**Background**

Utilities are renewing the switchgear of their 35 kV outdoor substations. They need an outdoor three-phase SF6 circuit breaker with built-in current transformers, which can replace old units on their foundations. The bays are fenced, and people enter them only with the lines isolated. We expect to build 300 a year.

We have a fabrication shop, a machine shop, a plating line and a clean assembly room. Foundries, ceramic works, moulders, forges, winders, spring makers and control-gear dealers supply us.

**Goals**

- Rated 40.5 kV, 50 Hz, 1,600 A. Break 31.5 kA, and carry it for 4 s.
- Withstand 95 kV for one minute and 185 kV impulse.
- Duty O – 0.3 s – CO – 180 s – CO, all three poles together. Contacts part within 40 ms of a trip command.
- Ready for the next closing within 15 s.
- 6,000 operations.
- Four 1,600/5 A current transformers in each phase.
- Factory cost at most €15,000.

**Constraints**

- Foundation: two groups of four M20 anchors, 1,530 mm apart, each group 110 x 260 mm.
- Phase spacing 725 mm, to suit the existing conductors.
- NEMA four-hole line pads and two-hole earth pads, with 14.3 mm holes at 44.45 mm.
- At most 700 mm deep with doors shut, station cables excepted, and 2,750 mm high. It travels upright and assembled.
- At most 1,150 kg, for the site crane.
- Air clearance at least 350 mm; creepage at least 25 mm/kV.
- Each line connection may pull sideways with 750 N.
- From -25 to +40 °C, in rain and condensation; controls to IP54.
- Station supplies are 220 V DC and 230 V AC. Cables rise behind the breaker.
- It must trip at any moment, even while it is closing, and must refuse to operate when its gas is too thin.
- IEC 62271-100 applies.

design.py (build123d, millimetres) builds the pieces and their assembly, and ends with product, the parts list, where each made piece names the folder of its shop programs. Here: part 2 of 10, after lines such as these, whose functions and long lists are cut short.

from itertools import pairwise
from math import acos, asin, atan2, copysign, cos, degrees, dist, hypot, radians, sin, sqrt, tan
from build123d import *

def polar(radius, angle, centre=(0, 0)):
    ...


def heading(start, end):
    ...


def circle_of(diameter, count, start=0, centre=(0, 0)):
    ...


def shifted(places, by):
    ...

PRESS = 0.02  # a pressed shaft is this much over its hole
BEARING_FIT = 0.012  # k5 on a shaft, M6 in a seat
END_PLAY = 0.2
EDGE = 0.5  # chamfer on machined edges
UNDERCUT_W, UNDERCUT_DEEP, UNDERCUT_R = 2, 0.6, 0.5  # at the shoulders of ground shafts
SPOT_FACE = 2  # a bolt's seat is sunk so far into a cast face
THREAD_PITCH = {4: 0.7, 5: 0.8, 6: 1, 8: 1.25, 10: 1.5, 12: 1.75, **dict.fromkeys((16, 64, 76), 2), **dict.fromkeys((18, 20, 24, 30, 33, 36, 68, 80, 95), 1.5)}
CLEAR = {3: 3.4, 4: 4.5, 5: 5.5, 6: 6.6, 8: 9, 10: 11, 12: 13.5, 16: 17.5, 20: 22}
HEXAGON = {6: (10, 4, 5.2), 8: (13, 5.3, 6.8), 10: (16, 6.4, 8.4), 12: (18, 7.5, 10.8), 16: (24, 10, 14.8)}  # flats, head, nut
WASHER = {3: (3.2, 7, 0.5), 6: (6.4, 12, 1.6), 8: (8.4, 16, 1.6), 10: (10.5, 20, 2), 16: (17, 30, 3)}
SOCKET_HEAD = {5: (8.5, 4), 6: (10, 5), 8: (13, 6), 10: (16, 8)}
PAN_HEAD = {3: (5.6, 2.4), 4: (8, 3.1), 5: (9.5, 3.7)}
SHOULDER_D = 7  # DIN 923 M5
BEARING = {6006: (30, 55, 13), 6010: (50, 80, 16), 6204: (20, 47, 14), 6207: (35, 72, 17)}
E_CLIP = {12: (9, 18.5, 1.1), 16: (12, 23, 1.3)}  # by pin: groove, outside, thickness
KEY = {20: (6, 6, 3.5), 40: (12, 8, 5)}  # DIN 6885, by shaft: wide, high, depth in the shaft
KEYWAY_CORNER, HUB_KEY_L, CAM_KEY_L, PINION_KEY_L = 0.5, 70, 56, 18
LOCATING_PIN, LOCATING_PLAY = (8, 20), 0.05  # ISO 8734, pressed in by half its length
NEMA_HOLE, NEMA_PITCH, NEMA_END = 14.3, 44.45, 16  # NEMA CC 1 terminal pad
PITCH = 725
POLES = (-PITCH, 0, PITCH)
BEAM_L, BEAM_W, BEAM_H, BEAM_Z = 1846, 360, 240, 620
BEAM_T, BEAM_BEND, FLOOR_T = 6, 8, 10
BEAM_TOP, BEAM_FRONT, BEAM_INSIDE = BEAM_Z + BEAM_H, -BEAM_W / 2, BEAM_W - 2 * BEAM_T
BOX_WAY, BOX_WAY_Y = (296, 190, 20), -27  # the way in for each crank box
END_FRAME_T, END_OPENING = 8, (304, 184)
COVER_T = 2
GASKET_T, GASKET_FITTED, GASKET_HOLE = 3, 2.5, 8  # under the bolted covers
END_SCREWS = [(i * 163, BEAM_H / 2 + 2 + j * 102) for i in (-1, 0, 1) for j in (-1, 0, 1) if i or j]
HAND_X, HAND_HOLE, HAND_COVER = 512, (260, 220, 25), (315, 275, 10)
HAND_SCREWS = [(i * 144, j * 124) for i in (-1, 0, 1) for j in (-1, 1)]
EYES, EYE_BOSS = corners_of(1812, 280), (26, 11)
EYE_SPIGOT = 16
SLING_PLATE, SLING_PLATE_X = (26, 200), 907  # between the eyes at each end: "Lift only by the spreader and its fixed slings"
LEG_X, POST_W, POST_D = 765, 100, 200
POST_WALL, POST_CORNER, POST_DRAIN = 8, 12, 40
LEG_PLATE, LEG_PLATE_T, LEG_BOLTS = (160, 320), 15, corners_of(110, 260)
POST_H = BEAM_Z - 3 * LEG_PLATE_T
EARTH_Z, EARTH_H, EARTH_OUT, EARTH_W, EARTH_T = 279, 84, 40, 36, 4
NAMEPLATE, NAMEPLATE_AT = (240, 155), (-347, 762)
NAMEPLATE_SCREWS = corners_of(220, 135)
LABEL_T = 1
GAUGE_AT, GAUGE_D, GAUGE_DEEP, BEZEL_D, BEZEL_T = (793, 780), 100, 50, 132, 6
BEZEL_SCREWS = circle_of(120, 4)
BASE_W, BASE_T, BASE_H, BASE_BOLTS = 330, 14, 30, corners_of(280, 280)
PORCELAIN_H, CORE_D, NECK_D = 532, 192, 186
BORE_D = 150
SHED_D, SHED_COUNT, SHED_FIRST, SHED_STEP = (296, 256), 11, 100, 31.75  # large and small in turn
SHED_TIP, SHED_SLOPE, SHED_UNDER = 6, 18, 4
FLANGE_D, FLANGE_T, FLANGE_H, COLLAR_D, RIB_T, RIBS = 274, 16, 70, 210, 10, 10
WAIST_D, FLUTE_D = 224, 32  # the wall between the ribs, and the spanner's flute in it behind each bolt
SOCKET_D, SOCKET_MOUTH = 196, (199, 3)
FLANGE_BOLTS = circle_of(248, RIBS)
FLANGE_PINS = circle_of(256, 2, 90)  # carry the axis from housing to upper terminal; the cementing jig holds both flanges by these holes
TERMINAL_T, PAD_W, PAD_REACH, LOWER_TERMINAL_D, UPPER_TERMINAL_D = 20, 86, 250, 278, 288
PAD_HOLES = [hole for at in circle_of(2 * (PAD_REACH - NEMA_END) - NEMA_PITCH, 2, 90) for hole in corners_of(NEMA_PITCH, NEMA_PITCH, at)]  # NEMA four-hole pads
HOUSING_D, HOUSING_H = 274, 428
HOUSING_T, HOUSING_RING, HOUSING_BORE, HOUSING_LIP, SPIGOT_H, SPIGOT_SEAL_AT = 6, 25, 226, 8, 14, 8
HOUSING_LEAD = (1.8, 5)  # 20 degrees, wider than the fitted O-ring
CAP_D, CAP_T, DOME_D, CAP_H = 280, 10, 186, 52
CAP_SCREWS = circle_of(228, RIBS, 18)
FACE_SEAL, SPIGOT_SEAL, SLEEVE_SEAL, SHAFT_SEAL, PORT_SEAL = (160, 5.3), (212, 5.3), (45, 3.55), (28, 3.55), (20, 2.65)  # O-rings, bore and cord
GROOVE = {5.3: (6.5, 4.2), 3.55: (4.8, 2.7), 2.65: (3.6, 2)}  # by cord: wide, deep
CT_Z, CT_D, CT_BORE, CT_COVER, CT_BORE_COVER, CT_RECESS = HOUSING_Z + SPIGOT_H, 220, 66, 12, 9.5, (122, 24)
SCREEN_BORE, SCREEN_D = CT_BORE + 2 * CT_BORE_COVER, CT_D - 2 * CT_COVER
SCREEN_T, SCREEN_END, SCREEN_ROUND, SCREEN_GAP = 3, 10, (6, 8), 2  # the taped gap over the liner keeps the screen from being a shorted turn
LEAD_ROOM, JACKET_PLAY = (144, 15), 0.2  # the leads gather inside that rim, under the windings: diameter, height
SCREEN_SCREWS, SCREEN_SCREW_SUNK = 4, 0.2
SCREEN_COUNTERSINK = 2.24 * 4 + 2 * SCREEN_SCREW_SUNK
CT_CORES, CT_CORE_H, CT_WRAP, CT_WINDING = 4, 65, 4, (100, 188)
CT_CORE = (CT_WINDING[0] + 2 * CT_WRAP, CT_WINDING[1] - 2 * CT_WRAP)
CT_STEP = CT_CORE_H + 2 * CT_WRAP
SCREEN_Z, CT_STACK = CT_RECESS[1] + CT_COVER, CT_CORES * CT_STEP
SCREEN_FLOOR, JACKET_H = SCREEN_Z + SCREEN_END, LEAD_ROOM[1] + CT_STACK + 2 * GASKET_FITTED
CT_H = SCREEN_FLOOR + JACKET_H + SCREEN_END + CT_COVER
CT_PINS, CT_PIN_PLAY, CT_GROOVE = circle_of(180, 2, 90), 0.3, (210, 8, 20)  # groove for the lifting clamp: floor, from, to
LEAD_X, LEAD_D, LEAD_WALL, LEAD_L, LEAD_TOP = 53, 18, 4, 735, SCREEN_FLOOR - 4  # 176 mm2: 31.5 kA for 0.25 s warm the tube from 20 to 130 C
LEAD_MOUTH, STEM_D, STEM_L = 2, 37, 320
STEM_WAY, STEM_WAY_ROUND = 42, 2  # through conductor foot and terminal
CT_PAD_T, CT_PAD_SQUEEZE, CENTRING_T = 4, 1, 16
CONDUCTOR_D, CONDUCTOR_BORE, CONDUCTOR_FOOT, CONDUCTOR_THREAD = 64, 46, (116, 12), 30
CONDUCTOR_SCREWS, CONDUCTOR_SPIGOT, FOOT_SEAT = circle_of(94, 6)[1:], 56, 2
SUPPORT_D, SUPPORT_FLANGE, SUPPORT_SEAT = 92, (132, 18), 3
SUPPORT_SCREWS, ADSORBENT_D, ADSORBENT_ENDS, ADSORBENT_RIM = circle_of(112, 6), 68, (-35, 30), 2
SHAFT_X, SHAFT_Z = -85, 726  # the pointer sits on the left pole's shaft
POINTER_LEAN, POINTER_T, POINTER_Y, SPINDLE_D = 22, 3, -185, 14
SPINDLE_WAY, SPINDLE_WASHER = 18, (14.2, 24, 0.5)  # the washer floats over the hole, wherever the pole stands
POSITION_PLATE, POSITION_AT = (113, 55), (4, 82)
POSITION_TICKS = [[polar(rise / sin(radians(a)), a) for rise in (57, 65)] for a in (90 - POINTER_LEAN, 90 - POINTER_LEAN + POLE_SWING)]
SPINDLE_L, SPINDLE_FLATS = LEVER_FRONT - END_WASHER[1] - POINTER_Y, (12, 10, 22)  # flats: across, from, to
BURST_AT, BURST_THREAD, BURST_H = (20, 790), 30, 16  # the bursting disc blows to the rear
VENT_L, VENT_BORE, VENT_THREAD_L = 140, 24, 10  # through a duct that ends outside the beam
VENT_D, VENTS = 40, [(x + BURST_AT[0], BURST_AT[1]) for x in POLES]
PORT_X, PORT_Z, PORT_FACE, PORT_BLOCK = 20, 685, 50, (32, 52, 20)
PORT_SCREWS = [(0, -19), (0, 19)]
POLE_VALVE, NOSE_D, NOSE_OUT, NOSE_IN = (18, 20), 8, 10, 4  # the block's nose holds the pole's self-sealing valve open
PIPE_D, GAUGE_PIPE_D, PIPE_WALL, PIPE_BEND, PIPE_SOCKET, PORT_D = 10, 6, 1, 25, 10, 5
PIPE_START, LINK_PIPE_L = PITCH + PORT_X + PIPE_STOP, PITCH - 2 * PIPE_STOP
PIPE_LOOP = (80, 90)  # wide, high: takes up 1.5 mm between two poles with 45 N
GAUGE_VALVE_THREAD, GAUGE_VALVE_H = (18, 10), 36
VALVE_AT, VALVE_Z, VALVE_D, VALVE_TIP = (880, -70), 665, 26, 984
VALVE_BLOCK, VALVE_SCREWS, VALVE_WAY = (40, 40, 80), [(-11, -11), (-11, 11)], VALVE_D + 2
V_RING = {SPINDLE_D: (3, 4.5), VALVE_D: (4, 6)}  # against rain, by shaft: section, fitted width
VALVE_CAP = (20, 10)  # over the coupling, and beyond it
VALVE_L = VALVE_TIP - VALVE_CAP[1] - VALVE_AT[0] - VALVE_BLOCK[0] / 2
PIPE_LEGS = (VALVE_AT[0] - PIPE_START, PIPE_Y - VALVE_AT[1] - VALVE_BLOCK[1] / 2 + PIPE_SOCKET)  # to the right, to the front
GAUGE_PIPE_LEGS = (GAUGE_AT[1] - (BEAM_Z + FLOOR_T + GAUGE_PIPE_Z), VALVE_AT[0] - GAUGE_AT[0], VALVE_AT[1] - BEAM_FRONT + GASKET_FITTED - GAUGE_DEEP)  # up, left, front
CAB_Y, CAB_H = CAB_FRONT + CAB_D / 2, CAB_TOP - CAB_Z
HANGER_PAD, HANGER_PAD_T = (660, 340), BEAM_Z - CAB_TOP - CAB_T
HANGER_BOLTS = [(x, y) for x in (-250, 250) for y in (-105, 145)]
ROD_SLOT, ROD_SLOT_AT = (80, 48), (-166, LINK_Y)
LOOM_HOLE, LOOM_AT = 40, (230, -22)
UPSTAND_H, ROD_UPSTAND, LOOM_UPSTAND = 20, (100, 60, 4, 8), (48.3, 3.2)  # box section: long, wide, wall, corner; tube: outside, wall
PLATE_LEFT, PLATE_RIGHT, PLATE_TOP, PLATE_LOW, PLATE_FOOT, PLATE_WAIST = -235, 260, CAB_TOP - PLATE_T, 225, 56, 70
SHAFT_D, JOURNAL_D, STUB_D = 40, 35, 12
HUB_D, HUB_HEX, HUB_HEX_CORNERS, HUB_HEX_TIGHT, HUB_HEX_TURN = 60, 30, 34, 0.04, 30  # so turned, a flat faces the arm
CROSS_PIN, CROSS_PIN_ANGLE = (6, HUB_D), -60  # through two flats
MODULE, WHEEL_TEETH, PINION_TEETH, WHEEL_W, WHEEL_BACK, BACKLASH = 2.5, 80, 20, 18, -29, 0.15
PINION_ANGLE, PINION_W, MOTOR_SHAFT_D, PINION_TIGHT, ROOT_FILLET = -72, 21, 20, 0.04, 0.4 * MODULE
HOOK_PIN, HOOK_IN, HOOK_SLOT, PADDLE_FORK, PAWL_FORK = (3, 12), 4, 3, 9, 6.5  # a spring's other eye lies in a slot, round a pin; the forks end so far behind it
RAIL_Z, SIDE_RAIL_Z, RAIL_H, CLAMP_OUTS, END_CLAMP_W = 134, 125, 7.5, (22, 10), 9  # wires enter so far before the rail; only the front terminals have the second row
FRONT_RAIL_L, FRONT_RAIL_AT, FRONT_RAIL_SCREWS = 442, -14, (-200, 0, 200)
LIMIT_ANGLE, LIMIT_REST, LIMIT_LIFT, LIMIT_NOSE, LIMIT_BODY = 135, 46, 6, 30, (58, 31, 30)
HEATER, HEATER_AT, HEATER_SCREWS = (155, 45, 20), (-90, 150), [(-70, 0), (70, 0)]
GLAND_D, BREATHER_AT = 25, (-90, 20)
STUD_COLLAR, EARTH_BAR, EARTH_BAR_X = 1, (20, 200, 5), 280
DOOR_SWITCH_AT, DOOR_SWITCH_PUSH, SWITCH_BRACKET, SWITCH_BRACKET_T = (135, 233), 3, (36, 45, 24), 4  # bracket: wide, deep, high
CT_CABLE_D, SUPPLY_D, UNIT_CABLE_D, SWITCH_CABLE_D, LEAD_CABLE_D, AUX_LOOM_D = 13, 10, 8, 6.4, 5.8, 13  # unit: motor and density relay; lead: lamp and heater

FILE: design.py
GLAND_L, GLAND_THREAD_L, GLAND_GRIP, SMALL_GLAND_D, SMALL_GLAND_L, SMALL_GLAND_THREAD_L, SMALL_GLAND_GRIP = 28, 9, 16, 16, 20, 8, 12  # grip: where it seals on the jacket
LIMIT_ROOM, MOTOR_ROOM, RELAY_ROOM = (22, 22, 32), (24, 18, 40), (24, 18, 28)  # terminal rooms behind the glands: wide, high, deep
MOTOR_BOX, MOTOR_BOX_AT, MOTOR_GLAND_Z = (50, 36, 34), (-150, -40, 86), 106
RELAY_BOX, RELAY_BOX_AT = (44, 26, 30), (0, -28)
CT_BOX, CT_BOX_WALL, CT_BOX_NUT, CT_BOX_GLAND, FEED_THREAD, FEED_PINS = (40, 60), 3, 36, (34, 40), 28, circle_of(18, 2 * CT_CORES)  # box: wide, top; gland: out, up
CT_LEAD_LANE, CT_LEAD_STEP, CT_LEAD_TAIL = (SCREEN_BORE + 2 * SCREEN_T + CT_WINDING[0]) / 4, 8, 105  # radius and degrees between the windings' leads; their length below the tube
COIL_LEADS, COIL_BUSH, HEATER_LEAD = (-46, 11), (8, 2), (15 - HEATER[0] / 2, 13, 6.8)
DUCT, DUCT_AT, DUCT_WALL, DUCT_SLOT, DUCT_PITCH, DUCT_POST_L = (30, 300, 25), (141, 382), 1.5, 8, 12.5, 40
DUCT_SCREWS, DUCT_STEP, DUCT_BEAD = [(6, -138), (6, 138)], 2.2, 0.8
RAIL_DUCT, RAIL_DUCT_X, RAIL_DUCT_OFF = (20, 450, 60), FRONT_RAIL_AT, 68  # one lies so far above the front rail, and one below
RAIL_DUCT_SCREWS = [(RAIL_DUCT_X + x, RAIL_Z + side * RAIL_DUCT_OFF) for side in (1, -1) for x in (-200, 0, 200)]
LANE_PITCH, LANE_LEAD, EARTH_LOOP = 3.2, 24, (26, 52)  # wires lie so far apart in a duct, and reach their lane in this length; an earth core's loop: long, out
SADDLE, SADDLE_T, SADDLE_HOOP, FOOT_T = (20, 41), 1.5, (6, 5), 2.5  # hoop: from the screw, wide; FOOT_T: of saddles and lamp
TOP_SADDLES = [(x, CAB_Y - DOOR_SWITCH_AT[0]) for x in (-110, -15, 80)]
TIE_POST = (10, 80)  # flats, length
BAY_POSTS, BEAM_POSTS, MOTOR_POST, HEATER_POST = [(233, z) for z in (490, 390, 290)], [(255, 85), (300, 85)], (-183.5, 251), (-226, 146)
WING_DUCT, WING_DUCT_AT, WING_DUCT_SCREWS = (25, 200, 40), (78, 69), (-75, 75)  # takes the station's cables along the wing's foot
LOOM_SEAL, LOOM_SEAL_Z = (LOOM_HOLE - 3.8, 30), PLATE_TOP + 20  # diameter and length; its middle
LOOM_WAYS = [(polar(9.5, 75 + angle), d) for angle, d in ((0, CT_CABLE_D), (100, CT_CABLE_D), (-100, CT_CABLE_D), (180, UNIT_CABLE_D))]  # poles A, B and C; density relay
CLIP_T, CLIP_Y = 2, 149
LOOM_CLIPS = [(x, 257) for x in (-75, 20, 190)]
CT_CLIPS, GAUGE_CLIPS = [(x, CLIP_Y) for x in (-430, -310, -190, -70, 50, 435, 555, 675)], [(x, -CLIP_Y) for x in (580, 430)]


def clip_centre(bundle):
    return bundle / 2 + 10, bundle / 2 + CLIP_T

# ======== Sketches and features that many pieces share
ON_BASE = (Align.CENTER, Align.CENTER, Align.MIN)
# The faces that glands are screwed into, each in its unit's own frame
LIMIT_ENTRY = Plane((LIMIT_NOSE + LIMIT_BODY[0], 0, LIMIT_BODY[2] / 2), x_dir=(0, 0, 1), z_dir=(1, 0, 0))
MOTOR_ENTRY = Plane((MOTOR_BOX_AT[0] - MOTOR_BOX[0] / 2, MOTOR_BOX_AT[1], MOTOR_GLAND_Z), x_dir=(0, 1, 0), z_dir=(-1, 0, 0))
RELAY_ENTRY = Plane((*RELAY_BOX_AT, -GAUGE_DEEP - RELAY_BOX[2]), x_dir=(1, 0, 0), z_dir=(0, 0, -1))
CT_BOX_ENTRY = Plane((CT_BOX_GLAND[0], 0, CT_BOX_GLAND[1]), x_dir=(0, 0, 1), z_dir=(1, 0, 0))


def outline(*points, plane=Plane.XY):
    """A closed outline through (u, v) or (u, v, corner radius); a negative radius is a chamfer."""
    with BuildSketch(plane) as sketch:
        Polygon(*[p[:2] for p in points], align=None)
        for radius in sorted({p[2] for p in points if any(p[2:])}):
            spots = [p[:2] for p in points if p[2:] == (radius,)]
            (fillet if radius > 0 else chamfer)([v for v in sketch.vertices() if any(dist((v.X, v.Y), s) < 1e-4 for s in spots)], abs(radius))
    return sketch.sketch


def panel(wide, high, radius=0, at=(0, 0), plane=Plane.XY):
    with BuildSketch(plane) as sketch:
        with Locations(at):
            RectangleRounded(wide, high, radius) if radius else Rectangle(wide, high)
    return sketch.sketch


def hexagon(flats, plane=Plane.XY, turn=0):
    with BuildSketch(plane) as sketch:
        RegularPolygon(flats / 2, 6, major_radius=False, rotation=turn)
    return sketch.sketch


def arm(hub, length, eye, angle=0, at=(0, 0), plane=Plane.XY):
    """A lever's outline: a hub and an eye of these radii, joined by their tangents."""
    end, side = polar(length, angle, at), degrees(acos((hub - eye) / length))
    with BuildSketch(plane) as sketch:
        with BuildLine():
            back = ThreePointArc(*[polar(hub, angle + a, at) for a in (side, 180, -side)])
            nose = ThreePointArc(*[polar(eye, angle + a, end) for a in (-side, 0, side)])
            Line(back @ 1, nose @ 0)
            Line(nose @ 1, back @ 0)
        make_face()
    return sketch.sketch


def blend(sketch, radius):
    """Rounds the sharp inside corners of the sketch being built."""
    face, corners = sketch.face(), []
    for vertex in face.vertices():
        at = vertex.center()
        way = sum((edge % end) * (1 - 2 * end) for edge in face.edges() for end in (0, 1) if (edge @ end - at).length < 1e-4)
        if way.length > 0.02 and not face.is_inside(at + way.normalized() / 10):
            corners.append(vertex)
    if corners:
        fillet(corners, radius)


def gear_outline(teeth):
    """Involute teeth of 20 degrees, the first on +x."""
    pitch = MODULE * teeth / 2
    base, tip, root = pitch * cos(radians(20)), pitch + MODULE, pitch - 1.25 * MODULE
    involute = lambda r: degrees(tan(acos(base / r)) - acos(base / r))
    half = lambda r: 90 / teeth - degrees(BACKLASH / 2 / pitch) + involute(pitch) - involute(max(r, base))
    start = max(base, root)
    radii = [start + (tip - start) * k / 4 for k in range(5)]
    with BuildSketch() as sketch:
        with BuildLine(mode=Mode.PRIVATE) as tooth:
            for side in (-1, 1):
                Spline(*[polar(r, side * half(r)) for r in radii])
                if root < base:
                    Line(polar(root, side * half(root)), polar(base, side * half(base)))
            ThreePointArc(polar(tip, -half(tip)), (tip, 0), polar(tip, half(tip)))
            ThreePointArc(polar(root, half(root)), polar(root, 180 / teeth), polar(root, 360 / teeth - half(root)))
        make_face([edge.rotate(Axis.Z, 360 * k / teeth) for k in range(teeth) for edge in tooth.edges()])
        fillet([v for v in sketch.vertices() if hypot(v.X, v.Y) < root + 0.01], ROOT_FILLET)
    return sketch.sketch


def turn(*points, mode=Mode.ADD):
    """Revolves a half section of (radius, z) or (radius, z, corner radius) about z."""
    revolve(outline(*points, plane=Plane.XZ), Axis.Z, mode=mode)


def stepped(start, *steps, lead=1):
    """A shaft along z from start through steps of (diameter, up to z), chamfered at both ends."""
    points, z = [], start
    for diameter, end in steps:
        points += [(diameter / 2, z), (diameter / 2, end)]
        z = end
    first, last = points[0][0], points[-1][0]
    turn((0, start), (first - lead, start), (first, start + lead), *points[1:-1], (last, z - lead), (last - lead, z), (0, z))


def boss(diameter, start, end, places=((0, 0),), plane=Plane.XY, mode=Mode.ADD):
    """Round bosses at places on a plane, from start to end along its normal."""
    with Locations(*[plane.location * Pos(u, v, min(start, end)) for u, v in places]):
        Cylinder(diameter / 2, abs(end - start), align=ON_BASE, mode=mode)


def drill(diameter, start, end, places=((0, 0),), plane=Plane.XY):
    boss(diameter, start, end, places, plane, Mode.SUBTRACT)


def cross_hole(diameter, z, angle=0, reach=60):
    """A hole right through the z axis, along angle."""
    drill(diameter, -reach, reach, plane=Plane((0, 0, z), z_dir=(*polar(1, angle), 0)))


def ring(bore, outside, start, end, mode=Mode.ADD):
    turn((bore / 2, start), (outside / 2, start), (outside / 2, end), (bore / 2, end), mode=mode)


def bored(diameter, start, end, lead=EDGE):
    """A bore along z with a chamfer at each mouth."""
    r = diameter / 2
    turn((0, start), (r + lead, start), (r, start + lead), (r, end - lead), (r + lead, end), (0, end), mode=Mode.SUBTRACT)


def relief(size, z, way):
    """The groove that an outside or inside thread runs out in: two pitches wide, from z along way."""
    pitch = THREAD_PITCH[size]
    ring(size - 1.5 * pitch, size + 1, z, z + 2 * pitch * way, Mode.SUBTRACT)


def undercuts(*shoulders):
    """Rounded run-outs for the grinding wheel; each is (diameter, z of the shoulder, way)."""
    for diameter, z, way in shoulders:
        floor, rim, end = diameter / 2 - UNDERCUT_DEEP, diameter / 2 + 0.25, z + UNDERCUT_W * way
        turn((floor, z, UNDERCUT_R), (rim, z), (rim, end), (floor, end, UNDERCUT_R), mode=Mode.SUBTRACT)


def two_flats(across, start, end):
    """Two flats on a round piece, square to y."""
    for side in (-1, 1):
        extrude(panel(60, 20, at=(0, side * (across / 2 + 10)), plane=Plane.XY.offset(start)), end - start, mode=Mode.SUBTRACT)


def seal_groove(seal, z, way):
    """An O-ring's groove in the face at z, sunk along way; the gas presses the ring against the outer wall."""
    outside, (wide, deep) = seal[0] + 2 * seal[1], GROOVE[seal[1]]
    ring(outside - 2 * wide, outside, z, z + way * deep, Mode.SUBTRACT)


def keyway_reach(diameter):
    _, high, sunk = KEY[diameter]
    return diameter / 2 + high - sunk + 0.3


def keyed_bore(diameter, length, angle=0, tight=0):
    bored(diameter - tight, 0, length)
    reach = keyway_reach(diameter)
    extrude(panel(reach, KEY[diameter][0], KEYWAY_CORNER, (reach / 2, 0), Plane.XY.rotated((0, 0, angle))), length, mode=Mode.SUBTRACT)


def key_seat(diameter, z, length, angle=0):
    wide, high, sunk = KEY[diameter]
    floor = Plane((*polar(diameter / 2 - sunk, angle), z), x_dir=(0, 0, 1), z_dir=(*polar(1, angle), 0))
    with BuildSketch(floor) as seat:
        SlotOverall(length, wide)
    extrude(seat.sketch, 2 * high, mode=Mode.SUBTRACT)


def hub_seat(start, end, angle):
    """Six flats on a shaft, with a corner at angle."""
    with BuildSketch(Plane.XY.offset(start)) as waste:
        Circle(SHAFT_D / 2)
        RegularPolygon((HUB_HEX + HUB_HEX_TIGHT) / 2, 6, major_radius=False, rotation=angle, mode=Mode.SUBTRACT)
    extrude(waste.sketch, end - start, mode=Mode.SUBTRACT)


def hub_bore(start, end):
    """The broached hexagon of a lever whose arm lies along x, and the hole for its pin."""
    extrude(hexagon(HUB_HEX, Plane.XY.offset(start), HUB_HEX_TURN), end - start, mode=Mode.SUBTRACT)
    cross_hole(CROSS_PIN[0], (start + end) / 2, CROSS_PIN_ANGLE)


def spring_fork(pin, way, behind, thick):
    """The hole for a spring's pin, and a saw cut for its eye across the end that points along the angle way."""
    drill(HOOK_PIN[0], 0, thick, [pin])
    with Locations(Pos(*polar(-behind, way, pin), thick / 2) * Rot(0, 0, way)):
        Box(3 * behind, 10 * behind, HOOK_SLOT, align=(Align.MIN, Align.CENTER, Align.CENTER), mode=Mode.SUBTRACT)


def channel(wide, high, thick, bend, plane):
    """The section of a folded channel: its back lies on v = 0 and its legs reach to v = high, up or down."""
    half, inner = wide / 2, thick if high > 0 else -thick
    return outline((-half, high), (-half, 0, bend + thick), (half, 0, bend + thick), (half, high),
                   (half - thick, high), (half - thick, inner, bend), (thick - half, inner, bend), (thick - half, high), plane=plane)


def tray(wide, deep, lip, thick, set_back=None):
    """A sheet on z = 0 with four lips folded to z = lip, and notched corners; the lips along x may be set back further."""
    notch = 2 * thick + 0.5
    extrude(channel(wide, lip, thick, thick, Plane.XZ), deep / 2 - notch, both=True)
    extrude(channel(deep, lip, thick, thick, Plane.YZ), wide / 2 - (set_back or notch), both=True)


def angle_section(deep, high, thick, plane):
    """A folded angle: one leg lies on v = 0 and reaches to u = deep, the other on u = 0 and reaches to v = high, up or down."""
    inner = thick if high > 0 else -thick
    return outline((0, high), (0, 0, 2 * thick), (deep, 0), (deep, inner), (thick, inner, thick), (thick, high), plane=plane)


def cable_entry(entry, room):
    """A bought unit's M16 x 1.5 entry in the plane entry, and the terminal room behind it; its lid isn't parted off"""
    wide, high, deep = room
    drill(SMALL_GLAND_D, -SMALL_GLAND_THREAD_L, 0, plane=entry)
    extrude(panel(wide, high, plane=entry.offset(-deep)), deep - SMALL_GLAND_THREAD_L, mode=Mode.SUBTRACT)


def shoulder_slots(travel, places, angle=0):
    """Slots in which a shoulder screw runs so far."""
    with BuildSketch() as sketch:
        with Locations(*places):
            SlotOverall(travel + SHOULDER_D, SHOULDER_D + 0.2, angle)
    return sketch.sketch


# ======== Standard parts
def hex_head(flats, start, end):
    """A hexagon with both faces chamfered."""
    points, drop = flats / sqrt(3), 0.062 * flats
    extrude(hexagon(flats, Plane.XY.offset(start)), end - start)
    turn((0, start), (flats / 2 - 0.05, start), (points + 0.05, start + drop), (points + 0.05, end - drop), (flats / 2 - 0.05, end), (0, end), mode=Mode.INTERSECT)


def make_bolt(size, length):
    with BuildPart() as bolt:
        hex_head(HEXAGON[size][0], 0, HEXAGON[size][1])
        boss(size, -length, 0)
    return bolt.part


def make_nut(size, high=None, flats=None):
    high = high or HEXAGON[size][2]
    with BuildPart() as nut:
        hex_head(flats or HEXAGON[size][0], 0, high)
        drill(size, 0, high)
    return nut.part


def make_ring(bore, outside, length):
    """Washers, plain bushes and the room that a coil spring takes."""
    with BuildPart() as part:
        ring(bore, outside, 0, length)
    return part.part


def make_socket_screw(size, length):
    head, key = SOCKET_HEAD[size]
    with BuildPart() as screw:
        stepped(-length, (size, 0), (head, size), lead=0.5)
        extrude(hexagon(key, Plane.XY.offset(size)), -0.55 * size, mode=Mode.SUBTRACT)
    return screw.part


def make_countersunk_screw(size, length):
    with BuildPart() as screw:
        turn((0, -length), (size / 2, -length), (size / 2, -0.62 * size), (1.12 * size, 0), (0, 0))
        extrude(hexagon(0.625 * size), -0.44 * size, mode=Mode.SUBTRACT)
    return screw.part


def make_pan_screw(size, length):
    head, high = PAN_HEAD[size]
    with BuildPart() as screw:
        turn((0, -length), (size / 2, -length), (size / 2, 0), (head / 2, 0), (head / 2, high, high / 2), (0, high))
        with Locations(Pos(0, 0, high), Pos(0, 0, high) * Rot(0, 0, 90)):
            Box(size, size / 5, high, mode=Mode.SUBTRACT)
    return screw.part


def make_shoulder_screw(grip):
    """DIN 923 M5; z = 0 is the end of its shoulder."""
    shoulder = grip + END_PLAY
    with BuildPart() as screw:
        stepped(-7, (5, 0), (SHOULDER_D, shoulder), (11, shoulder + 2.7), lead=0.4)
        extrude(panel(12, 1.2, plane=Plane.XY.offset(shoulder + 1.4)), 2, mode=Mode.SUBTRACT)
    return screw.part


def make_disc_spring(bore, outside, thick, high):
    """DIN 2093, so high; its rim stands on z = 0."""
    with BuildPart() as spring:
        turn((outside / 2, 0), (outside / 2, thick), (bore / 2, high), (bore / 2, high - thick))
    return spring.part


def make_stud(size, length):
    """Set screws and threaded rod."""
    with BuildPart() as stud:
        stepped(-length, (size, 0), lead=0.5)
    return stud.part


def make_spring_pin(diameter, length):
    """ISO 8752, as it lies squeezed in its hole."""
    with BuildPart() as pin:
        stepped(0, (diameter + 2 * PRESS, length), lead=diameter / 10)
        drill(0.6 * diameter, 0, length)
        extrude(panel(diameter, diameter / 12, at=(diameter / 2, 0)), length, mode=Mode.SUBTRACT)
    return pin.part


def make_dowel(diameter, length):
    with BuildPart() as pin:
        stepped(0, (diameter + BEARING_FIT, length))
    return pin.part


def make_key(diameter, length):
    wide, high, _ = KEY[diameter]
    with BuildPart() as key:
        with BuildSketch(Plane.YZ):
            SlotOverall(length, wide, rotation=90)
        extrude(amount=high)
    return key.part


def make_e_clip(pin):
    groove, outside, thick = E_CLIP[pin]
    with BuildPart() as clip:
        ring(groove, outside, 0, thick)
        extrude(panel(outside, 0.85 * groove, at=(outside / 2, 0)), thick, mode=Mode.SUBTRACT)
    return clip.part


def make_o_ring(bore, cord):
    with BuildPart() as seal:
        Torus((bore + cord) / 2, cord / 2)
    return seal.part


def make_stretched_ring(seal, bore):
    """An O-ring as it sits, stretched by 3 %, on the floor of its groove in a spigot for this bore."""
    return make_o_ring(bore - 2 * GROOVE[seal[1]][1], seal[1])


def make_inner_ring(number):
    bore, outside, wide = BEARING[number]
    return make_ring(bore, bore + 0.32 * (outside - bore), wide)


def make_outer_ring(number):
    bore, outside, wide = BEARING[number]
    return make_ring(bore + 0.32 * (outside - bore) + 0.5, outside, wide)


def make_eye_bolt():
    """DIN 580 M10."""
    with BuildPart() as bolt:
        turn((0, -17), (5, -17), (5, 0), (12.5, 0), (12.5, 3), (7, 8), (0, 8))
        with Locations(Pos(0, 0, 23) * Rot(90, 0, 0)):
            Torus(17.5, 5)
    return bolt.part


def make_weld_stud(length=14):
    with BuildPart() as stud:
        boss(6, -length, 0)
        boss(7.5, -STUD_COLLAR, 0)
    return stud.part

# ======== Beam and legs
def make_beam():
    """The folded channel that carries the poles; z = 0 is its lower edge."""
    wall = Plane.XZ.offset(BEAM_W / 2 - BEAM_T)
    lower = lambda places: shifted(places, (0, -BEAM_Z))
    with BuildPart() as beam:
        extrude(channel(BEAM_W, -BEAM_H, BEAM_T, BEAM_BEND, Plane.YZ.shift_origin((0, 0, BEAM_H))), BEAM_L / 2, both=True)
        for x in POLES:
            extrude(panel(*BOX_WAY, (x, BOX_WAY_Y), Plane.XY.offset(BEAM_H)), -BEAM_T, mode=Mode.SUBTRACT)
            drill(CLEAR[16], BEAM_H - BEAM_T, BEAM_H, shifted(BASE_BOLTS, (x, 0)))
        drill(EYE_SPIGOT, BEAM_H - BEAM_T, BEAM_H, EYES)
        drill(SPINDLE_WAY, 0, BEAM_T, lower([(SHAFT_X - PITCH, SHAFT_Z)]), wall)
        drill(GAUGE_D + 1, 0, BEAM_T, lower([GAUGE_AT]), wall)
        drill(5, 0, BEAM_T, lower(shifted(BEZEL_SCREWS, GAUGE_AT)), wall)
        drill(4, 0, BEAM_T, lower(shifted(NAMEPLATE_SCREWS, NAMEPLATE_AT)), wall)
        drill(VENT_D, -BEAM_W / 2, -BEAM_INSIDE / 2, lower(VENTS), Plane.XZ)
    return beam.part


def hanger_holes(thick, by=(0, 0), loom=LOOM_HOLE + 1):
    """Bolts, drive rod and cable loom pass from the mechanism into the beam"""
    drill(CLEAR[16], 0, thick, shifted(HANGER_BOLTS, by))
    drill(loom, 0, thick, shifted([LOOM_AT], by))
    extrude(panel(*ROD_SLOT, 10, *shifted([ROD_SLOT_AT], by)), thick, mode=Mode.SUBTRACT)


def make_beam_floor():
    with BuildPart() as floor:
        extrude(panel(BEAM_L, BEAM_INSIDE), FLOOR_T)
        hanger_holes(FLOOR_T)
        for side in (-1, 1):
            extrude(panel(*HAND_HOLE, (side * HAND_X, 0)), FLOOR_T, mode=Mode.SUBTRACT)
            drill(6, 0, FLOOR_T, shifted(HAND_SCREWS, (side * HAND_X, 0)))
            drill(CLEAR[16], 0, FLOOR_T, shifted(LEG_BOLTS, (side * LEG_X, 0)))
        drill(CLEAR[6], 0, FLOOR_T, shifted(VALVE_SCREWS, VALVE_AT))
        drill(6, 0, FLOOR_T, CT_CLIPS + GAUGE_CLIPS + BEAM_POSTS)
    return floor.part


def make_rod_upstand():
    long, wide, wall, radius = ROD_UPSTAND
    with BuildPart() as upstand:
        extrude(panel(long, wide, radius), UPSTAND_H)
        extrude(panel(long - 2 * wall, wide - 2 * wall, radius - wall), UPSTAND_H, mode=Mode.SUBTRACT)
    return upstand.part


def make_loom_upstand():
    outside, wall = LOOM_UPSTAND
    return make_ring(outside - 2 * wall, outside, UPSTAND_H)


def beam_mouth(thick, hole):
    half, top = BEAM_INSIDE / 2, BEAM_H - BEAM_T
    with BuildPart() as frame:
        extrude(outline((-half, FLOOR_T), (half, FLOOR_T), (half, top, BEAM_BEND), (-half, top, BEAM_BEND)), thick)
        extrude(panel(*END_OPENING, 12, (0, (FLOOR_T + top) / 2)), thick, mode=Mode.SUBTRACT)
        drill(hole, 0, thick, END_SCREWS)
    return frame.part


def make_end_frame():
    """Welded from inside, and set back so that the cover seats on the beam when its gasket is squeezed"""
    return beam_mouth(END_FRAME_T, 6)


def make_end_gasket():
    return beam_mouth(GASKET_T, GASKET_HOLE)


def end_cover(valve):
    half, radius = BEAM_W / 2, BEAM_BEND + BEAM_T
    with BuildPart() as cover:
        extrude(outline((-half, 0, 2), (half, 0, 2), (half, BEAM_H, radius), (-half, BEAM_H, radius)), COVER_T)
        drill(CLEAR[6], 0, COVER_T, END_SCREWS)
        if valve:
            drill(VALVE_WAY, 0, COVER_T, [(VALVE_AT[1], VALVE_Z - BEAM_Z)])
    return cover.part


def make_left_cover():
    return end_cover(valve=False)


def make_right_cover():
    return end_cover(valve=True)


def make_hand_hole_cover():
    with BuildPart() as cover:
        extrude(panel(*HAND_COVER), COVER_T)
        drill(CLEAR[6], 0, COVER_T, HAND_SCREWS)
        drill(GLAND_D + 0.4, 0, COVER_T)  # gland hole M25 for the drain
    return cover.part


def make_hand_hole_gasket():
    with BuildPart() as gasket:
        extrude(panel(*HAND_COVER), GASKET_T)
        extrude(panel(*HAND_HOLE), GASKET_T, mode=Mode.SUBTRACT)
        drill(GASKET_HOLE, 0, GASKET_T, HAND_SCREWS)
    return gasket.part


def make_eye_boss():
    """Seats the whole collar and thread of an eye bolt, and is welded above and below the sheet; z = 0 is the top of the beam."""
    with BuildPart() as seat:
        stepped(-BEAM_T, (EYE_SPIGOT - 0.2, 0), EYE_BOSS, lead=EDGE)
        drill(10, -BEAM_T, EYE_BOSS[1])
    return seat.part


def make_vent_duct():
    """Screws into the bursting disc's holder"""
    with BuildPart() as duct:
        stepped(0, (BURST_THREAD, VENT_L))
        drill(VENT_BORE, 0, VENT_L)
    return duct.part


def make_vent_grommet():
    """z = 0 is the outer face of the wall."""
    r, bore = VENT_D / 2, BURST_THREAD / 2
    with BuildPart() as grommet:
        turn((bore, 2.5), (r + 4, 2.5, 2), (r + 4, 0), (r, 0), (r, -BEAM_T), (r + 0.8, -BEAM_T), (r - 1, -BEAM_T - 3), (r - 2, -BEAM_T - 3), (r - 2, 0.5, 1), (bore, 0.5))
    return grommet.part


def make_vent_plug():
    """Keeps the weather out until the gas throws it off; z = 0 is the duct's end."""
    with BuildPart() as plug:
        stepped(-8, (VENT_BORE + 0.2, 0), (BURST_THREAD, 2.5))
        drill(VENT_BORE - 4, -8, 0)
    return plug.part


def make_hanger_pad():
    with BuildPart() as pad:
        extrude(panel(*HANGER_PAD, 5), HANGER_PAD_T)
        hanger_holes(HANGER_PAD_T)
    return pad.part


def leg_plate(hole, vent=0):
    with BuildPart() as plate:
        extrude(panel(*LEG_PLATE, 6), LEG_PLATE_T)
        drill(hole, 0, LEG_PLATE_T, LEG_BOLTS)
        if vent:
            drill(vent, 0, LEG_PLATE_T)  # lets the zinc through the post
    return plate.part


def make_leg_pad():
    return leg_plate(16)


def make_leg_head():
    return leg_plate(CLEAR[16], vent=POST_DRAIN)


def make_leg_foot():
    return leg_plate(CLEAR[20], vent=POST_DRAIN)  # four M20 anchors


def make_leg_post():
    with BuildPart() as post:
        extrude(panel(POST_W, POST_D, POST_CORNER), POST_H)
        extrude(panel(POST_W - 2 * POST_WALL, POST_D - 2 * POST_WALL, POST_CORNER - POST_WALL), POST_H, mode=Mode.SUBTRACT)
    return post.part


def make_earth_bracket():
    with BuildPart() as bracket:
        extrude(channel(EARTH_H, -EARTH_OUT, EARTH_T, EARTH_T, Plane.YZ), EARTH_W / 2, both=True)
        drill(NEMA_HOLE, -EARTH_T, 0, [(0, -NEMA_PITCH / 2), (0, NEMA_PITCH / 2)])  # NEMA two-hole pad for the earth strap
    return bracket.part


def make_nameplate():
    with BuildPart() as plate:
        extrude(panel(*NAMEPLATE, 3), LABEL_T)
        drill(CLEAR[4], 0, LABEL_T, NAMEPLATE_SCREWS)
    return plate.part


def make_sling_plate():
    with BuildPart() as plate:
        extrude(panel(*SLING_PLATE, 3), LABEL_T)
    return plate.part


def make_position_plate():
    """Its origin is the pointer's axis; a tick marks each end of the swing."""
    with BuildPart() as plate:
        extrude(panel(*POSITION_PLATE, 9, POSITION_AT), LABEL_T)
        with BuildSketch(Plane.XY.offset(LABEL_T)):
            for start, end in POSITION_TICKS:
                with Locations(start):
                    Rectangle(dist(start, end), 0.3, heading(start, end), align=(Align.MIN, Align.CENTER))
        extrude(amount=-0.3, mode=Mode.SUBTRACT)
    return plate.part


def make_pointer():
    with BuildPart() as pointer:
        extrude(outline((64, 0, 1.5), (0, 14, 25), (-34, 0, 2), (0, -14, 25)), POINTER_T)
        drill(CLEAR[5], 0, POINTER_T)
    return pointer.part


def make_pointer_spindle():
    """Takes the place of the left pole shaft's end bolt"""
    with BuildPart() as spindle:
        stepped(-20, (8, 0), (SPINDLE_D, SPINDLE_L))
        relief(8, 0, -1)
        two_flats(*SPINDLE_FLATS)
        drill(5, SPINDLE_L - 12, SPINDLE_L)
    return spindle.part


def make_v_ring(shaft):
    """As it sits stretched on its shaft, with its lip on z = 0."""
    r, (high, wide) = shaft / 2, V_RING[shaft]
    with BuildPart() as seal:
        turn((r, wide), (r, 1.6), (r + high - 0.6, 0), (r + high, 0), (r + 1, 1.9), (r + high, 2), (r + high, wide))
    return seal.part


# ======== Gas piping and density relay
def make_gauge_bezel():
    bore, rebate = GAUGE_D / 2 - 2, GAUGE_D / 2 + 4.5
    with BuildPart() as bezel:
        turn((rebate, 0), (BEZEL_D / 2, 0), (BEZEL_D / 2, BEZEL_T, 1), (bore + 2, BEZEL_T), (bore, BEZEL_T - 2), (bore, 3), (rebate, 3))
        drill(CLEAR[5], 0, BEZEL_T, BEZEL_SCREWS)
    return bezel.part


def make_gauge_gasket():
    """Seals the relay's rim, the bezel and its screws against the beam"""
    with BuildPart() as gasket:
        ring(GAUGE_D, BEZEL_D, 0, GASKET_T)
        drill(5, 0, GASKET_T, BEZEL_SCREWS)
    return gasket.part


def make_density_relay():
    """Case, rim and dial, with a compression union and a terminal box behind."""
    r = GAUGE_D / 2
    with BuildPart() as relay:
        turn((0, -GAUGE_DEEP), (GAUGE_PIPE_D / 2, -GAUGE_DEEP), (GAUGE_PIPE_D / 2, -GAUGE_DEEP - 14), (9, -GAUGE_DEEP - 14), (9, -GAUGE_DEEP),
             (r, -GAUGE_DEEP, 3), (r, 0), (r + 4, 0), (r + 4, 3), (r - 3, 3), (r - 3, 0), (r - 5, 0), (r - 5, -10), (0, -10))
        with Locations((0, 0, -10)), PolarLocations(37, 11, -45, 270, endpoint=True):
            Box(8, 1, 0.6, mode=Mode.SUBTRACT)
        extrude(panel(*RELAY_BOX[:2], 4, RELAY_BOX_AT, Plane.XY.offset(-GAUGE_DEEP)), -RELAY_BOX[2])
        cable_entry(RELAY_ENTRY, RELAY_ROOM)
    return relay.part


def make_gauge_glass():
    with BuildPart() as glass:
        boss(GAUGE_D - 6, 0, 3)
    return glass.part


def make_gauge_contacts():
    """The horseshoe carrier of the alarm and lockout contacts, and the hand."""
    with BuildPart() as contacts:
        ring(26, 52, 0, 3)
        extrude(outline((0, 0), polar(50, -125), polar(50, -55)), 3, mode=Mode.SUBTRACT)
        boss(9, 0, 4.5)
        extrude(arm(2.5, 38, 0.6, 80, plane=Plane.XY.offset(2.5)), 1.5)
    return contacts.part


def bent_pipe(diameter, *points):
    with BuildPart() as pipe:
        with BuildLine() as path:
            FilletPolyline(*points, radius=PIPE_BEND)
        with BuildSketch(Plane(points[0], z_dir=Vector(points[1]) - Vector(points[0]))):
            Circle(diameter / 2)
            Circle(diameter / 2 - PIPE_WALL, mode=Mode.SUBTRACT)
        sweep(path=path.line)
    return pipe.part


def make_gas_pipe():
    """From the right pole to the valve block"""
    run, forward = PIPE_LEGS
    return bent_pipe(PIPE_D, (0, 0, 0), (run, 0, 0), (run, -forward, 0))


def make_link_pipe():
    """From pole to pole, with an expansion loop"""
    wide, high = PIPE_LOOP
    left, right = (LINK_PIPE_L - wide) / 2, (LINK_PIPE_L + wide) / 2
    return bent_pipe(PIPE_D, (0, 0, 0), (left, 0, 0), (left, 0, high), (right, 0, high), (right, 0, 0), (LINK_PIPE_L, 0, 0))


def make_gauge_pipe():
    """From the gauge valve to the back of the density relay"""
    rise, left, forward = GAUGE_PIPE_LEGS
    return bent_pipe(GAUGE_PIPE_D, (0, 0, 0), (0, 0, rise), (-left, 0, rise), (-left, -forward, rise))


def make_pipe_plug():
    with BuildPart() as plug:
        stepped(-2, (PIPE_D + 2, 0), (PIPE_D, PIPE_SOCKET), lead=EDGE)
    return plug.part


def make_port_nose():
    return make_ring(PORT_D, NOSE_D, NOSE_OUT + NOSE_IN)


def make_pole_valve():
    """Seals on the nose before its poppet lifts, and shuts when the block is drawn off; z = 0 is the crank box's face."""
    with BuildPart() as valve:
        stepped(-POLE_VALVE[1], (POLE_VALVE[0], -0.5))
        drill(PORT_D, -POLE_VALVE[1], 0)
        drill(NOSE_D + 0.1, -NOSE_OUT, 0)
        extrude(hexagon(10), -3, mode=Mode.SUBTRACT)
    return valve.part


def make_gauge_valve():
    """Shuts the density relay off for testing: a capped spindle to the right, a capped test port in front, and a compression union on top."""
    (size, deep), body = GAUGE_VALVE_THREAD, GAUGE_VALVE_H - PIPE_SOCKET
    with BuildPart() as valve:
        extrude(panel(24, 24, 2), body)
        stepped(-deep, (size, 1))
        extrude(hexagon(14), GAUGE_VALVE_H)
        for way in ((1, 0, 0), (0, -1, 0)):
            extrude(hexagon(14, Plane((0, 0, body / 2), z_dir=way)), 24)
        drill(4, -deep, body)
        drill(GAUGE_PIPE_D, body, GAUGE_VALVE_H)
    return valve.part


def make_port_block():
    wide, high, thick = PORT_BLOCK
    with BuildPart() as block:
        extrude(panel(wide, high, 2), thick)
        cross_hole(PIPE_D + 0.1, thick / 2)
        drill(PORT_D, 0, thick / 2)
        drill(NOSE_D + 0.1, 0, NOSE_IN)
        seal_groove(PORT_SEAL, 0, 1)
        drill(CLEAR[6], 0, thick, PORT_SCREWS)
    return block.part


def make_valve_block():
    wide, deep, high = VALVE_BLOCK
    valve, pipe = (z - BEAM_Z - FLOOR_T for z in (VALVE_Z, PORT_Z))
    with BuildPart() as block:
        extrude(panel(wide, deep, 2), high)
        drill(4, valve, high)
        drill(GAUGE_VALVE_THREAD[0], high - GAUGE_VALVE_THREAD[1] - 3, high)  # M18 x 1.5 for the gauge valve
        drill(6, -deep / 2, 3, [(0, pipe)], Plane.XZ)
        drill(PIPE_D + 0.1, -deep / 2, PIPE_SOCKET - deep / 2, [(0, pipe)], Plane.XZ)
        drill(6, -3, wide / 2, [(0, valve)], Plane.YZ)
        drill(20, 5, wide / 2, [(0, valve)], Plane.YZ)  # M20 x 1.5 for the filling valve
        drill(6, 0, 16, VALVE_SCREWS)
    return block.part


def make_filling_valve():
    """Self-sealing DN8 coupling; its cap or the filling hose goes on M26 x 1.5."""
    with BuildPart() as valve:
        extrude(hexagon(27), 12)
        stepped(-12, (20, 0), (VALVE_D, VALVE_L))
        drill(6, -12, 30)
    return valve.part


def make_valve_cap():
    """z = 0 is the coupling's end."""
    with BuildPart() as cap:
        hex_head(32, -VALVE_CAP[0], VALVE_CAP[1])
        drill(VALVE_D, -VALVE_CAP[0], 0)
    return cap.part


# ======== Pole shell
def pin_holes(places, face, way, play=-PRESS):
    """Blind holes for the locating pins, from a face along way: pressed in to the floor, or slipped over with play."""
    drill(LOCATING_PIN[0] + play, face, face + way * (LOCATING_PIN[1] / 2 + (play > 0)), places)


def cement_key(radius, depth):
    """One side of the cement joint, with the groove that keys it, from the end face inward"""
    return [(radius, 14), (radius + depth, 18), (radius + depth, 44), (radius, 48)]


def make_porcelain(stock=0):
    """Serves as support and as interrupter chamber; stock is what is ground off each end."""
    core, neck, bore = CORE_D / 2, NECK_D / 2, BORE_D / 2
    end = [(bore, 2), (bore + 2 + stock, -stock), (neck - 2 - stock, -stock), (neck, 2), *cement_key(neck, -2), (neck, FLANGE_H + 1), (core, FLANGE_H + 6)]
    sheds = []
    for k in range(SHED_COUNT):
        tip, z = SHED_D[k % 2] / 2, SHED_FIRST + k * SHED_STEP
        under, over = ((tip - core) * tan(radians(a)) for a in (SHED_UNDER, SHED_SLOPE))
        sheds += [(core, z - SHED_TIP / 2 + under, 4), (tip, z - SHED_TIP / 2, 2.5), (tip, z + SHED_TIP / 2, 3.5), (core, z + SHED_TIP / 2 + over, 4)]
    with BuildPart() as porcelain:
        turn(*end, *sheds, *[(r, PORCELAIN_H - z) for r, z in reversed(end)])
    return porcelain.part


def flange_casting(stock=0):
    """A dome with a pocket for each bolt, and ribs between them; stock lies on the joint face and in the socket."""
    rim, collar, socket, plate = FLANGE_D / 2, COLLAR_D / 2, SOCKET_D / 2, FLANGE_T + SPOT_FACE
    apex = (RIB_T / 2 / sin(radians(180 / RIBS)), 0)
    with BuildPart() as pocket:
        with BuildSketch(Plane.XY.offset(plate)) as plan:
            Polygon(apex, polar(rim + 10, -180 / RIBS, apex), polar(rim + 10, 180 / RIBS, apex), align=None)
            Circle(WAIST_D / 2, mode=Mode.SUBTRACT)
            fillet(plan.vertices().group_by(Axis.X)[0], 5)
            with Locations(FLANGE_BOLTS[0]):
                Circle(FLUTE_D / 2)
            blend(plan, 8)
        extrude(amount=FLANGE_H)
        draft(pocket.faces().filter_by(Plane.XY, reverse=True), Plane.XY.offset(plate), -2)
        fillet(pocket.edges().group_by(Axis.Z)[0], 3)
    with BuildPart() as flange:
        with BuildSketch(Plane.XZ) as section:
            with BuildLine():
                back = RadiusArc((collar - 1, FLANGE_H), (rim - 1, plate), 70)
                Polyline(back @ 1, (rim, 0), *[(rim + stock / plate, -stock)] * bool(stock), (socket - 2 * stock, -stock),
                         (socket - stock, FLANGE_H - SOCKET_MOUTH[1] - 2 * stock), (SOCKET_MOUTH[0] / 2, FLANGE_H), back @ 0)
            make_face()
        revolve(section.sketch, Axis.Z)
        with PolarLocations(0, RIBS):
            add(pocket.part, mode=Mode.SUBTRACT)
    return flange.part


def make_flange():
    """Ribbed socket; z = 0 is its joint face."""
    with BuildPart() as flange:
        add(flange_casting())
        turn(*cement_key(SOCKET_D / 2, 2), mode=Mode.SUBTRACT)
        drill(WASHER[10][1] + 2, FLANGE_T, FLANGE_H, FLANGE_BOLTS)
        drill(CLEAR[10], 0, FLANGE_T, FLANGE_BOLTS)
        pin_holes(FLANGE_PINS, 0, 1, LOCATING_PLAY)
    return flange.part


def make_cement():
    neck, socket = NECK_D / 2, SOCKET_D / 2
    with BuildPart() as cement:
        turn((socket, 3), *cement_key(socket, 2), (socket, FLANGE_H - SOCKET_MOUTH[1]), (SOCKET_MOUTH[0] / 2, FLANGE_H), (neck, FLANGE_H), *reversed(cement_key(neck, -2)), (neck, 3))
    return cement.part


def terminal_plate(diameter, stock=0):
    """A cast disc with a pad in front and one behind; its rim has draft, and stock lies on both faces."""
    with BuildPart() as plate:
        with BuildSketch(Plane.XY.offset(-stock)) as sketch:
            Circle(diameter / 2)
            RectangleRounded(PAD_W, 2 * PAD_REACH, 5)
            fillet([v for v in sketch.vertices() if abs(abs(v.X) - PAD_W / 2) < 0.01 and abs(v.Y) < diameter / 2], 15)
        extrude(amount=TERMINAL_T + 2 * stock)
        draft(plate.faces().filter_by(Plane.XY, reverse=True), Plane.XY, 1.5)
    return plate.part


def rounded_way(diameter, radius, length):
    """The room of a hole with both mouths rounded."""
    with BuildPart() as way:
        boss(diameter + 2 * radius, 0, length)
        turn((diameter / 2, 0, radius), (diameter, 0), (diameter, length), (diameter / 2, length, radius), mode=Mode.SUBTRACT)
    return way.part


def make_lower_terminal():
    spigot, top, (wide, deep) = HOUSING_BORE / 2 - 0.05, TERMINAL_T + SPIGOT_H, GROOVE[SPIGOT_SEAL[1]]
    with BuildPart() as terminal:
        add(terminal_plate(LOWER_TERMINAL_D))
        drill(NEMA_HOLE, 0, TERMINAL_T, PAD_HOLES)
        turn((0, TERMINAL_T), (spigot, TERMINAL_T), (spigot, top, -1), (0, top))  # centres and seals the housing
        ring(HOUSING_BORE - 2 * deep, HOUSING_BORE, TERMINAL_T + SPIGOT_SEAL_AT - wide / 2, TERMINAL_T + SPIGOT_SEAL_AT + wide / 2, Mode.SUBTRACT)
        seal_groove(FACE_SEAL, 0, 1)
        drill(CONDUCTOR_FOOT[0], top - FOOT_SEAT, top)
        drill(CONDUCTOR_BORE + 2, 0, top)
        with Locations((LEAD_X, 0)):
            add(rounded_way(STEM_WAY, STEM_WAY_ROUND, top), mode=Mode.SUBTRACT)
        drill(CLEAR[10], 0, TERMINAL_T, FLANGE_BOLTS)
        drill(8, top - 19, top, CONDUCTOR_SCREWS)
        pin_holes(CT_PINS, top, -1)
    return terminal.part


def make_upper_terminal():
    with BuildPart() as terminal:
        add(terminal_plate(UPPER_TERMINAL_D))
        drill(NEMA_HOLE, 0, TERMINAL_T, PAD_HOLES)
        seal_groove(FACE_SEAL, 0, 1)
        seal_groove(FACE_SEAL, TERMINAL_T, -1)
        drill(ADSORBENT_D + 2, 0, TERMINAL_T)
        drill(10, 0, TERMINAL_T, FLANGE_BOLTS)
        drill(8, 0, TERMINAL_T, CAP_SCREWS)
        drill(CLEAR[8], 0, TERMINAL_T, SUPPORT_SCREWS)
        drill(SUPPORT_FLANGE[0], 0, SUPPORT_SEAT)  # centres the contact support
        pin_holes(FLANGE_PINS, 0, 1)
    return terminal.part


def cap_casting(stock=0):
    """Stock lies on the joint face."""
    rim, dome = CAP_D / 2, DOME_D / 2
    with BuildPart() as cap:
        turn((dome - 17 + stock / 20, -stock), (rim + stock / CAP_T, -stock), (rim - 1, CAP_T, 5), (dome, CAP_T, 5), (dome - 3, CAP_H - 3, 16), (30, CAP_H, 200), (0, CAP_H),
             (0, CAP_H - 13), (dome - 19, CAP_H - 13, 8))
    return cap.part


def make_cap():
    with BuildPart() as cap:
        add(cap_casting())
        with Locations(*[(x, y, CAP_T) for x, y in CAP_SCREWS]):
            CounterSinkHole(CLEAR[8] / 2, 1.12 * 8, CAP_T, 90)
    return cap.part


def make_housing_sleeve():
    return make_ring(HOUSING_D - 2 * HOUSING_T, HOUSING_D, HOUSING_H - 2 * HOUSING_RING)


def housing_ring(bore, grooved):
    """An end of the CT housing: z = 0 is its joint face, and a lip backs the weld to the sleeve. The bore's mouth leads the O-ring in."""
    rim, lip, top = HOUSING_D / 2, HOUSING_D / 2 - HOUSING_T - 0.2, HOUSING_RING + HOUSING_LIP
    with BuildPart() as end:
        turn((bore / 2 + HOUSING_LEAD[0], 0), (rim, 0), (rim, HOUSING_RING), (lip, HOUSING_RING), (lip, top, -1.5), (HOUSING_BORE / 2 + 2, top),
             (HOUSING_BORE / 2 + 2, HOUSING_RING, 1), (bore / 2, HOUSING_RING, -EDGE), (bore / 2, HOUSING_LEAD[1]))
        drill(10, 0, 20, FLANGE_BOLTS)
        if grooved:
            seal_groove(FACE_SEAL, 0, 1)
            pin_holes(FLANGE_PINS, 0, 1)
    return end.part


def make_housing_foot():
    return housing_ring(HOUSING_BORE, grooved=False)


def make_housing_head():
    return housing_ring(BORE_D, grooved=True)


# ======== Current transformers and conductor
def make_ct_core():
    return make_ring(*CT_CORE, CT_CORE_H)


def make_ct_winding():
    """320 turns, for 1600 / 5 A."""
    with BuildPart() as winding:
        ring(*CT_WINDING, 0, CT_STEP)
        ring(*CT_CORE, CT_WRAP, CT_WRAP + CT_CORE_H, Mode.SUBTRACT)
        drill(4, 0, CT_CORE[0] / 2 + 1, [(0, CT_STEP / 2)], Plane.YZ)  # where its leads and the core's earth wire leave
    return winding.part


def screen_screws(z):
    """Places round the jacket, with their z outward."""
    return [Rot(0, 0, 360 * (k + 0.5) / SCREEN_SCREWS) * Pos(SCREEN_D / 2, 0, z) * Rot(0, 90, 0) for k in range(SCREEN_SCREWS)]


def make_screen_base():
    """The lower end of the earthed can round the cores; z = 0 is its outer face. Its rim holds the windings clear of the lead tube's mouth."""
    bore, outside, room, top = SCREEN_BORE / 2, SCREEN_D / 2, LEAD_ROOM[0] / 2, SCREEN_END + LEAD_ROOM[1]
    rim = outside - SCREEN_T - JACKET_PLAY / 2
    with BuildPart() as base:
        turn((bore, 0, SCREEN_ROUND[0]), (outside, 0, SCREEN_ROUND[1]), (outside, SCREEN_END), (rim, SCREEN_END), (rim, top, -1), (room, top, 2),
             (room, SCREEN_END, 2), (bore, SCREEN_END))
        drill(LEAD_D, 0, SCREEN_END, [(LEAD_X, 0)])
        for screw in screen_screws(SCREEN_END + LEAD_ROOM[1] / 2):
            drill(4, -SCREEN_T - 12, 0, plane=Plane(screw))
    return base.part


def make_screen_lid():
    """z = 0 is its outer face."""
    bore, outside = SCREEN_BORE / 2, SCREEN_D / 2
    with BuildPart() as lid:
        turn((bore, 0, SCREEN_ROUND[0]), (outside, 0, SCREEN_ROUND[1]), (outside, SCREEN_END), (bore, SCREEN_END))
    return lid.part


def make_screen_jacket():
    """Its screws lie flush, under the semiconducting tape that wraps the can."""
    with BuildPart() as jacket:
        ring(SCREEN_D - 2 * SCREEN_T, SCREEN_D, 0, JACKET_H)
        with Locations(*screen_screws(LEAD_ROOM[1] / 2)):
            CounterSinkHole(CLEAR[4] / 2, SCREEN_COUNTERSINK / 2, 2 * SCREEN_T, 90)
    return jacket.part


def make_winding_pad():
    """Beds the stack of windings, below and above."""
    return make_ring(LEAD_ROOM[0] + 4, CT_WINDING[1] - 2, GASKET_T)


def make_screen_liner():
    return make_ring(SCREEN_BORE, SCREEN_BORE + 2 * SCREEN_T, JACKET_H - SCREEN_GAP)

def screen_room():
    """What the shut can and its lead tube take up in the resin."""
    bore, rim, top, (inner, outer) = SCREEN_BORE / 2, SCREEN_D / 2, CT_H - CT_COVER, SCREEN_ROUND
    with BuildPart() as room:
        turn((bore, SCREEN_Z, inner), (rim, SCREEN_Z, outer), (rim, top, outer), (bore, top, inner))
        boss(LEAD_D, LEAD_TOP - LEAD_L, LEAD_TOP, [(LEAD_X, 0)])
    return room.part


def make_ct_block():
    """Epoxy round the screen, with a stem that insulates the lead tube through the live terminal and flange. Two pins keep it from sliding and turning."""
    recess, deep, rim, (floor, low, high) = CT_RECESS[0] / 2, CT_RECESS[1], CT_D / 2, CT_GROOVE
    with BuildPart() as block:
        turn((recess, 0), (rim, 0, 3), (rim, low, 1), (floor / 2, low, 3), (floor / 2, high, 3), (rim, high, 1), (rim, CT_H, 8),
             (CT_BORE / 2, CT_H, 2), (CT_BORE / 2, deep, 2), (recess, deep, 2))
        boss(STEM_D, -STEM_L, SCREEN_Z, [(LEAD_X, 0)])
        fillet(block.edges().group_by(Axis.Z)[0], 5)
        add(screen_room(), mode=Mode.SUBTRACT)
        pin_holes(CT_PINS, 0, 1, CT_PIN_PLAY)
    return block.part


def make_lead_tube():
    """Both mouths are rounded for the leads."""
    r, bore = LEAD_D / 2, LEAD_D / 2 - LEAD_WALL
    with BuildPart() as tube:
        turn((bore, 0, LEAD_MOUTH), (r, 0, -1), (r, LEAD_L, -1), (bore, LEAD_L, LEAD_MOUTH))
    return tube.part


def make_ct_pad():
    return make_ring(CT_BORE + 6, 106, CT_PAD_T + CT_PAD_SQUEEZE)
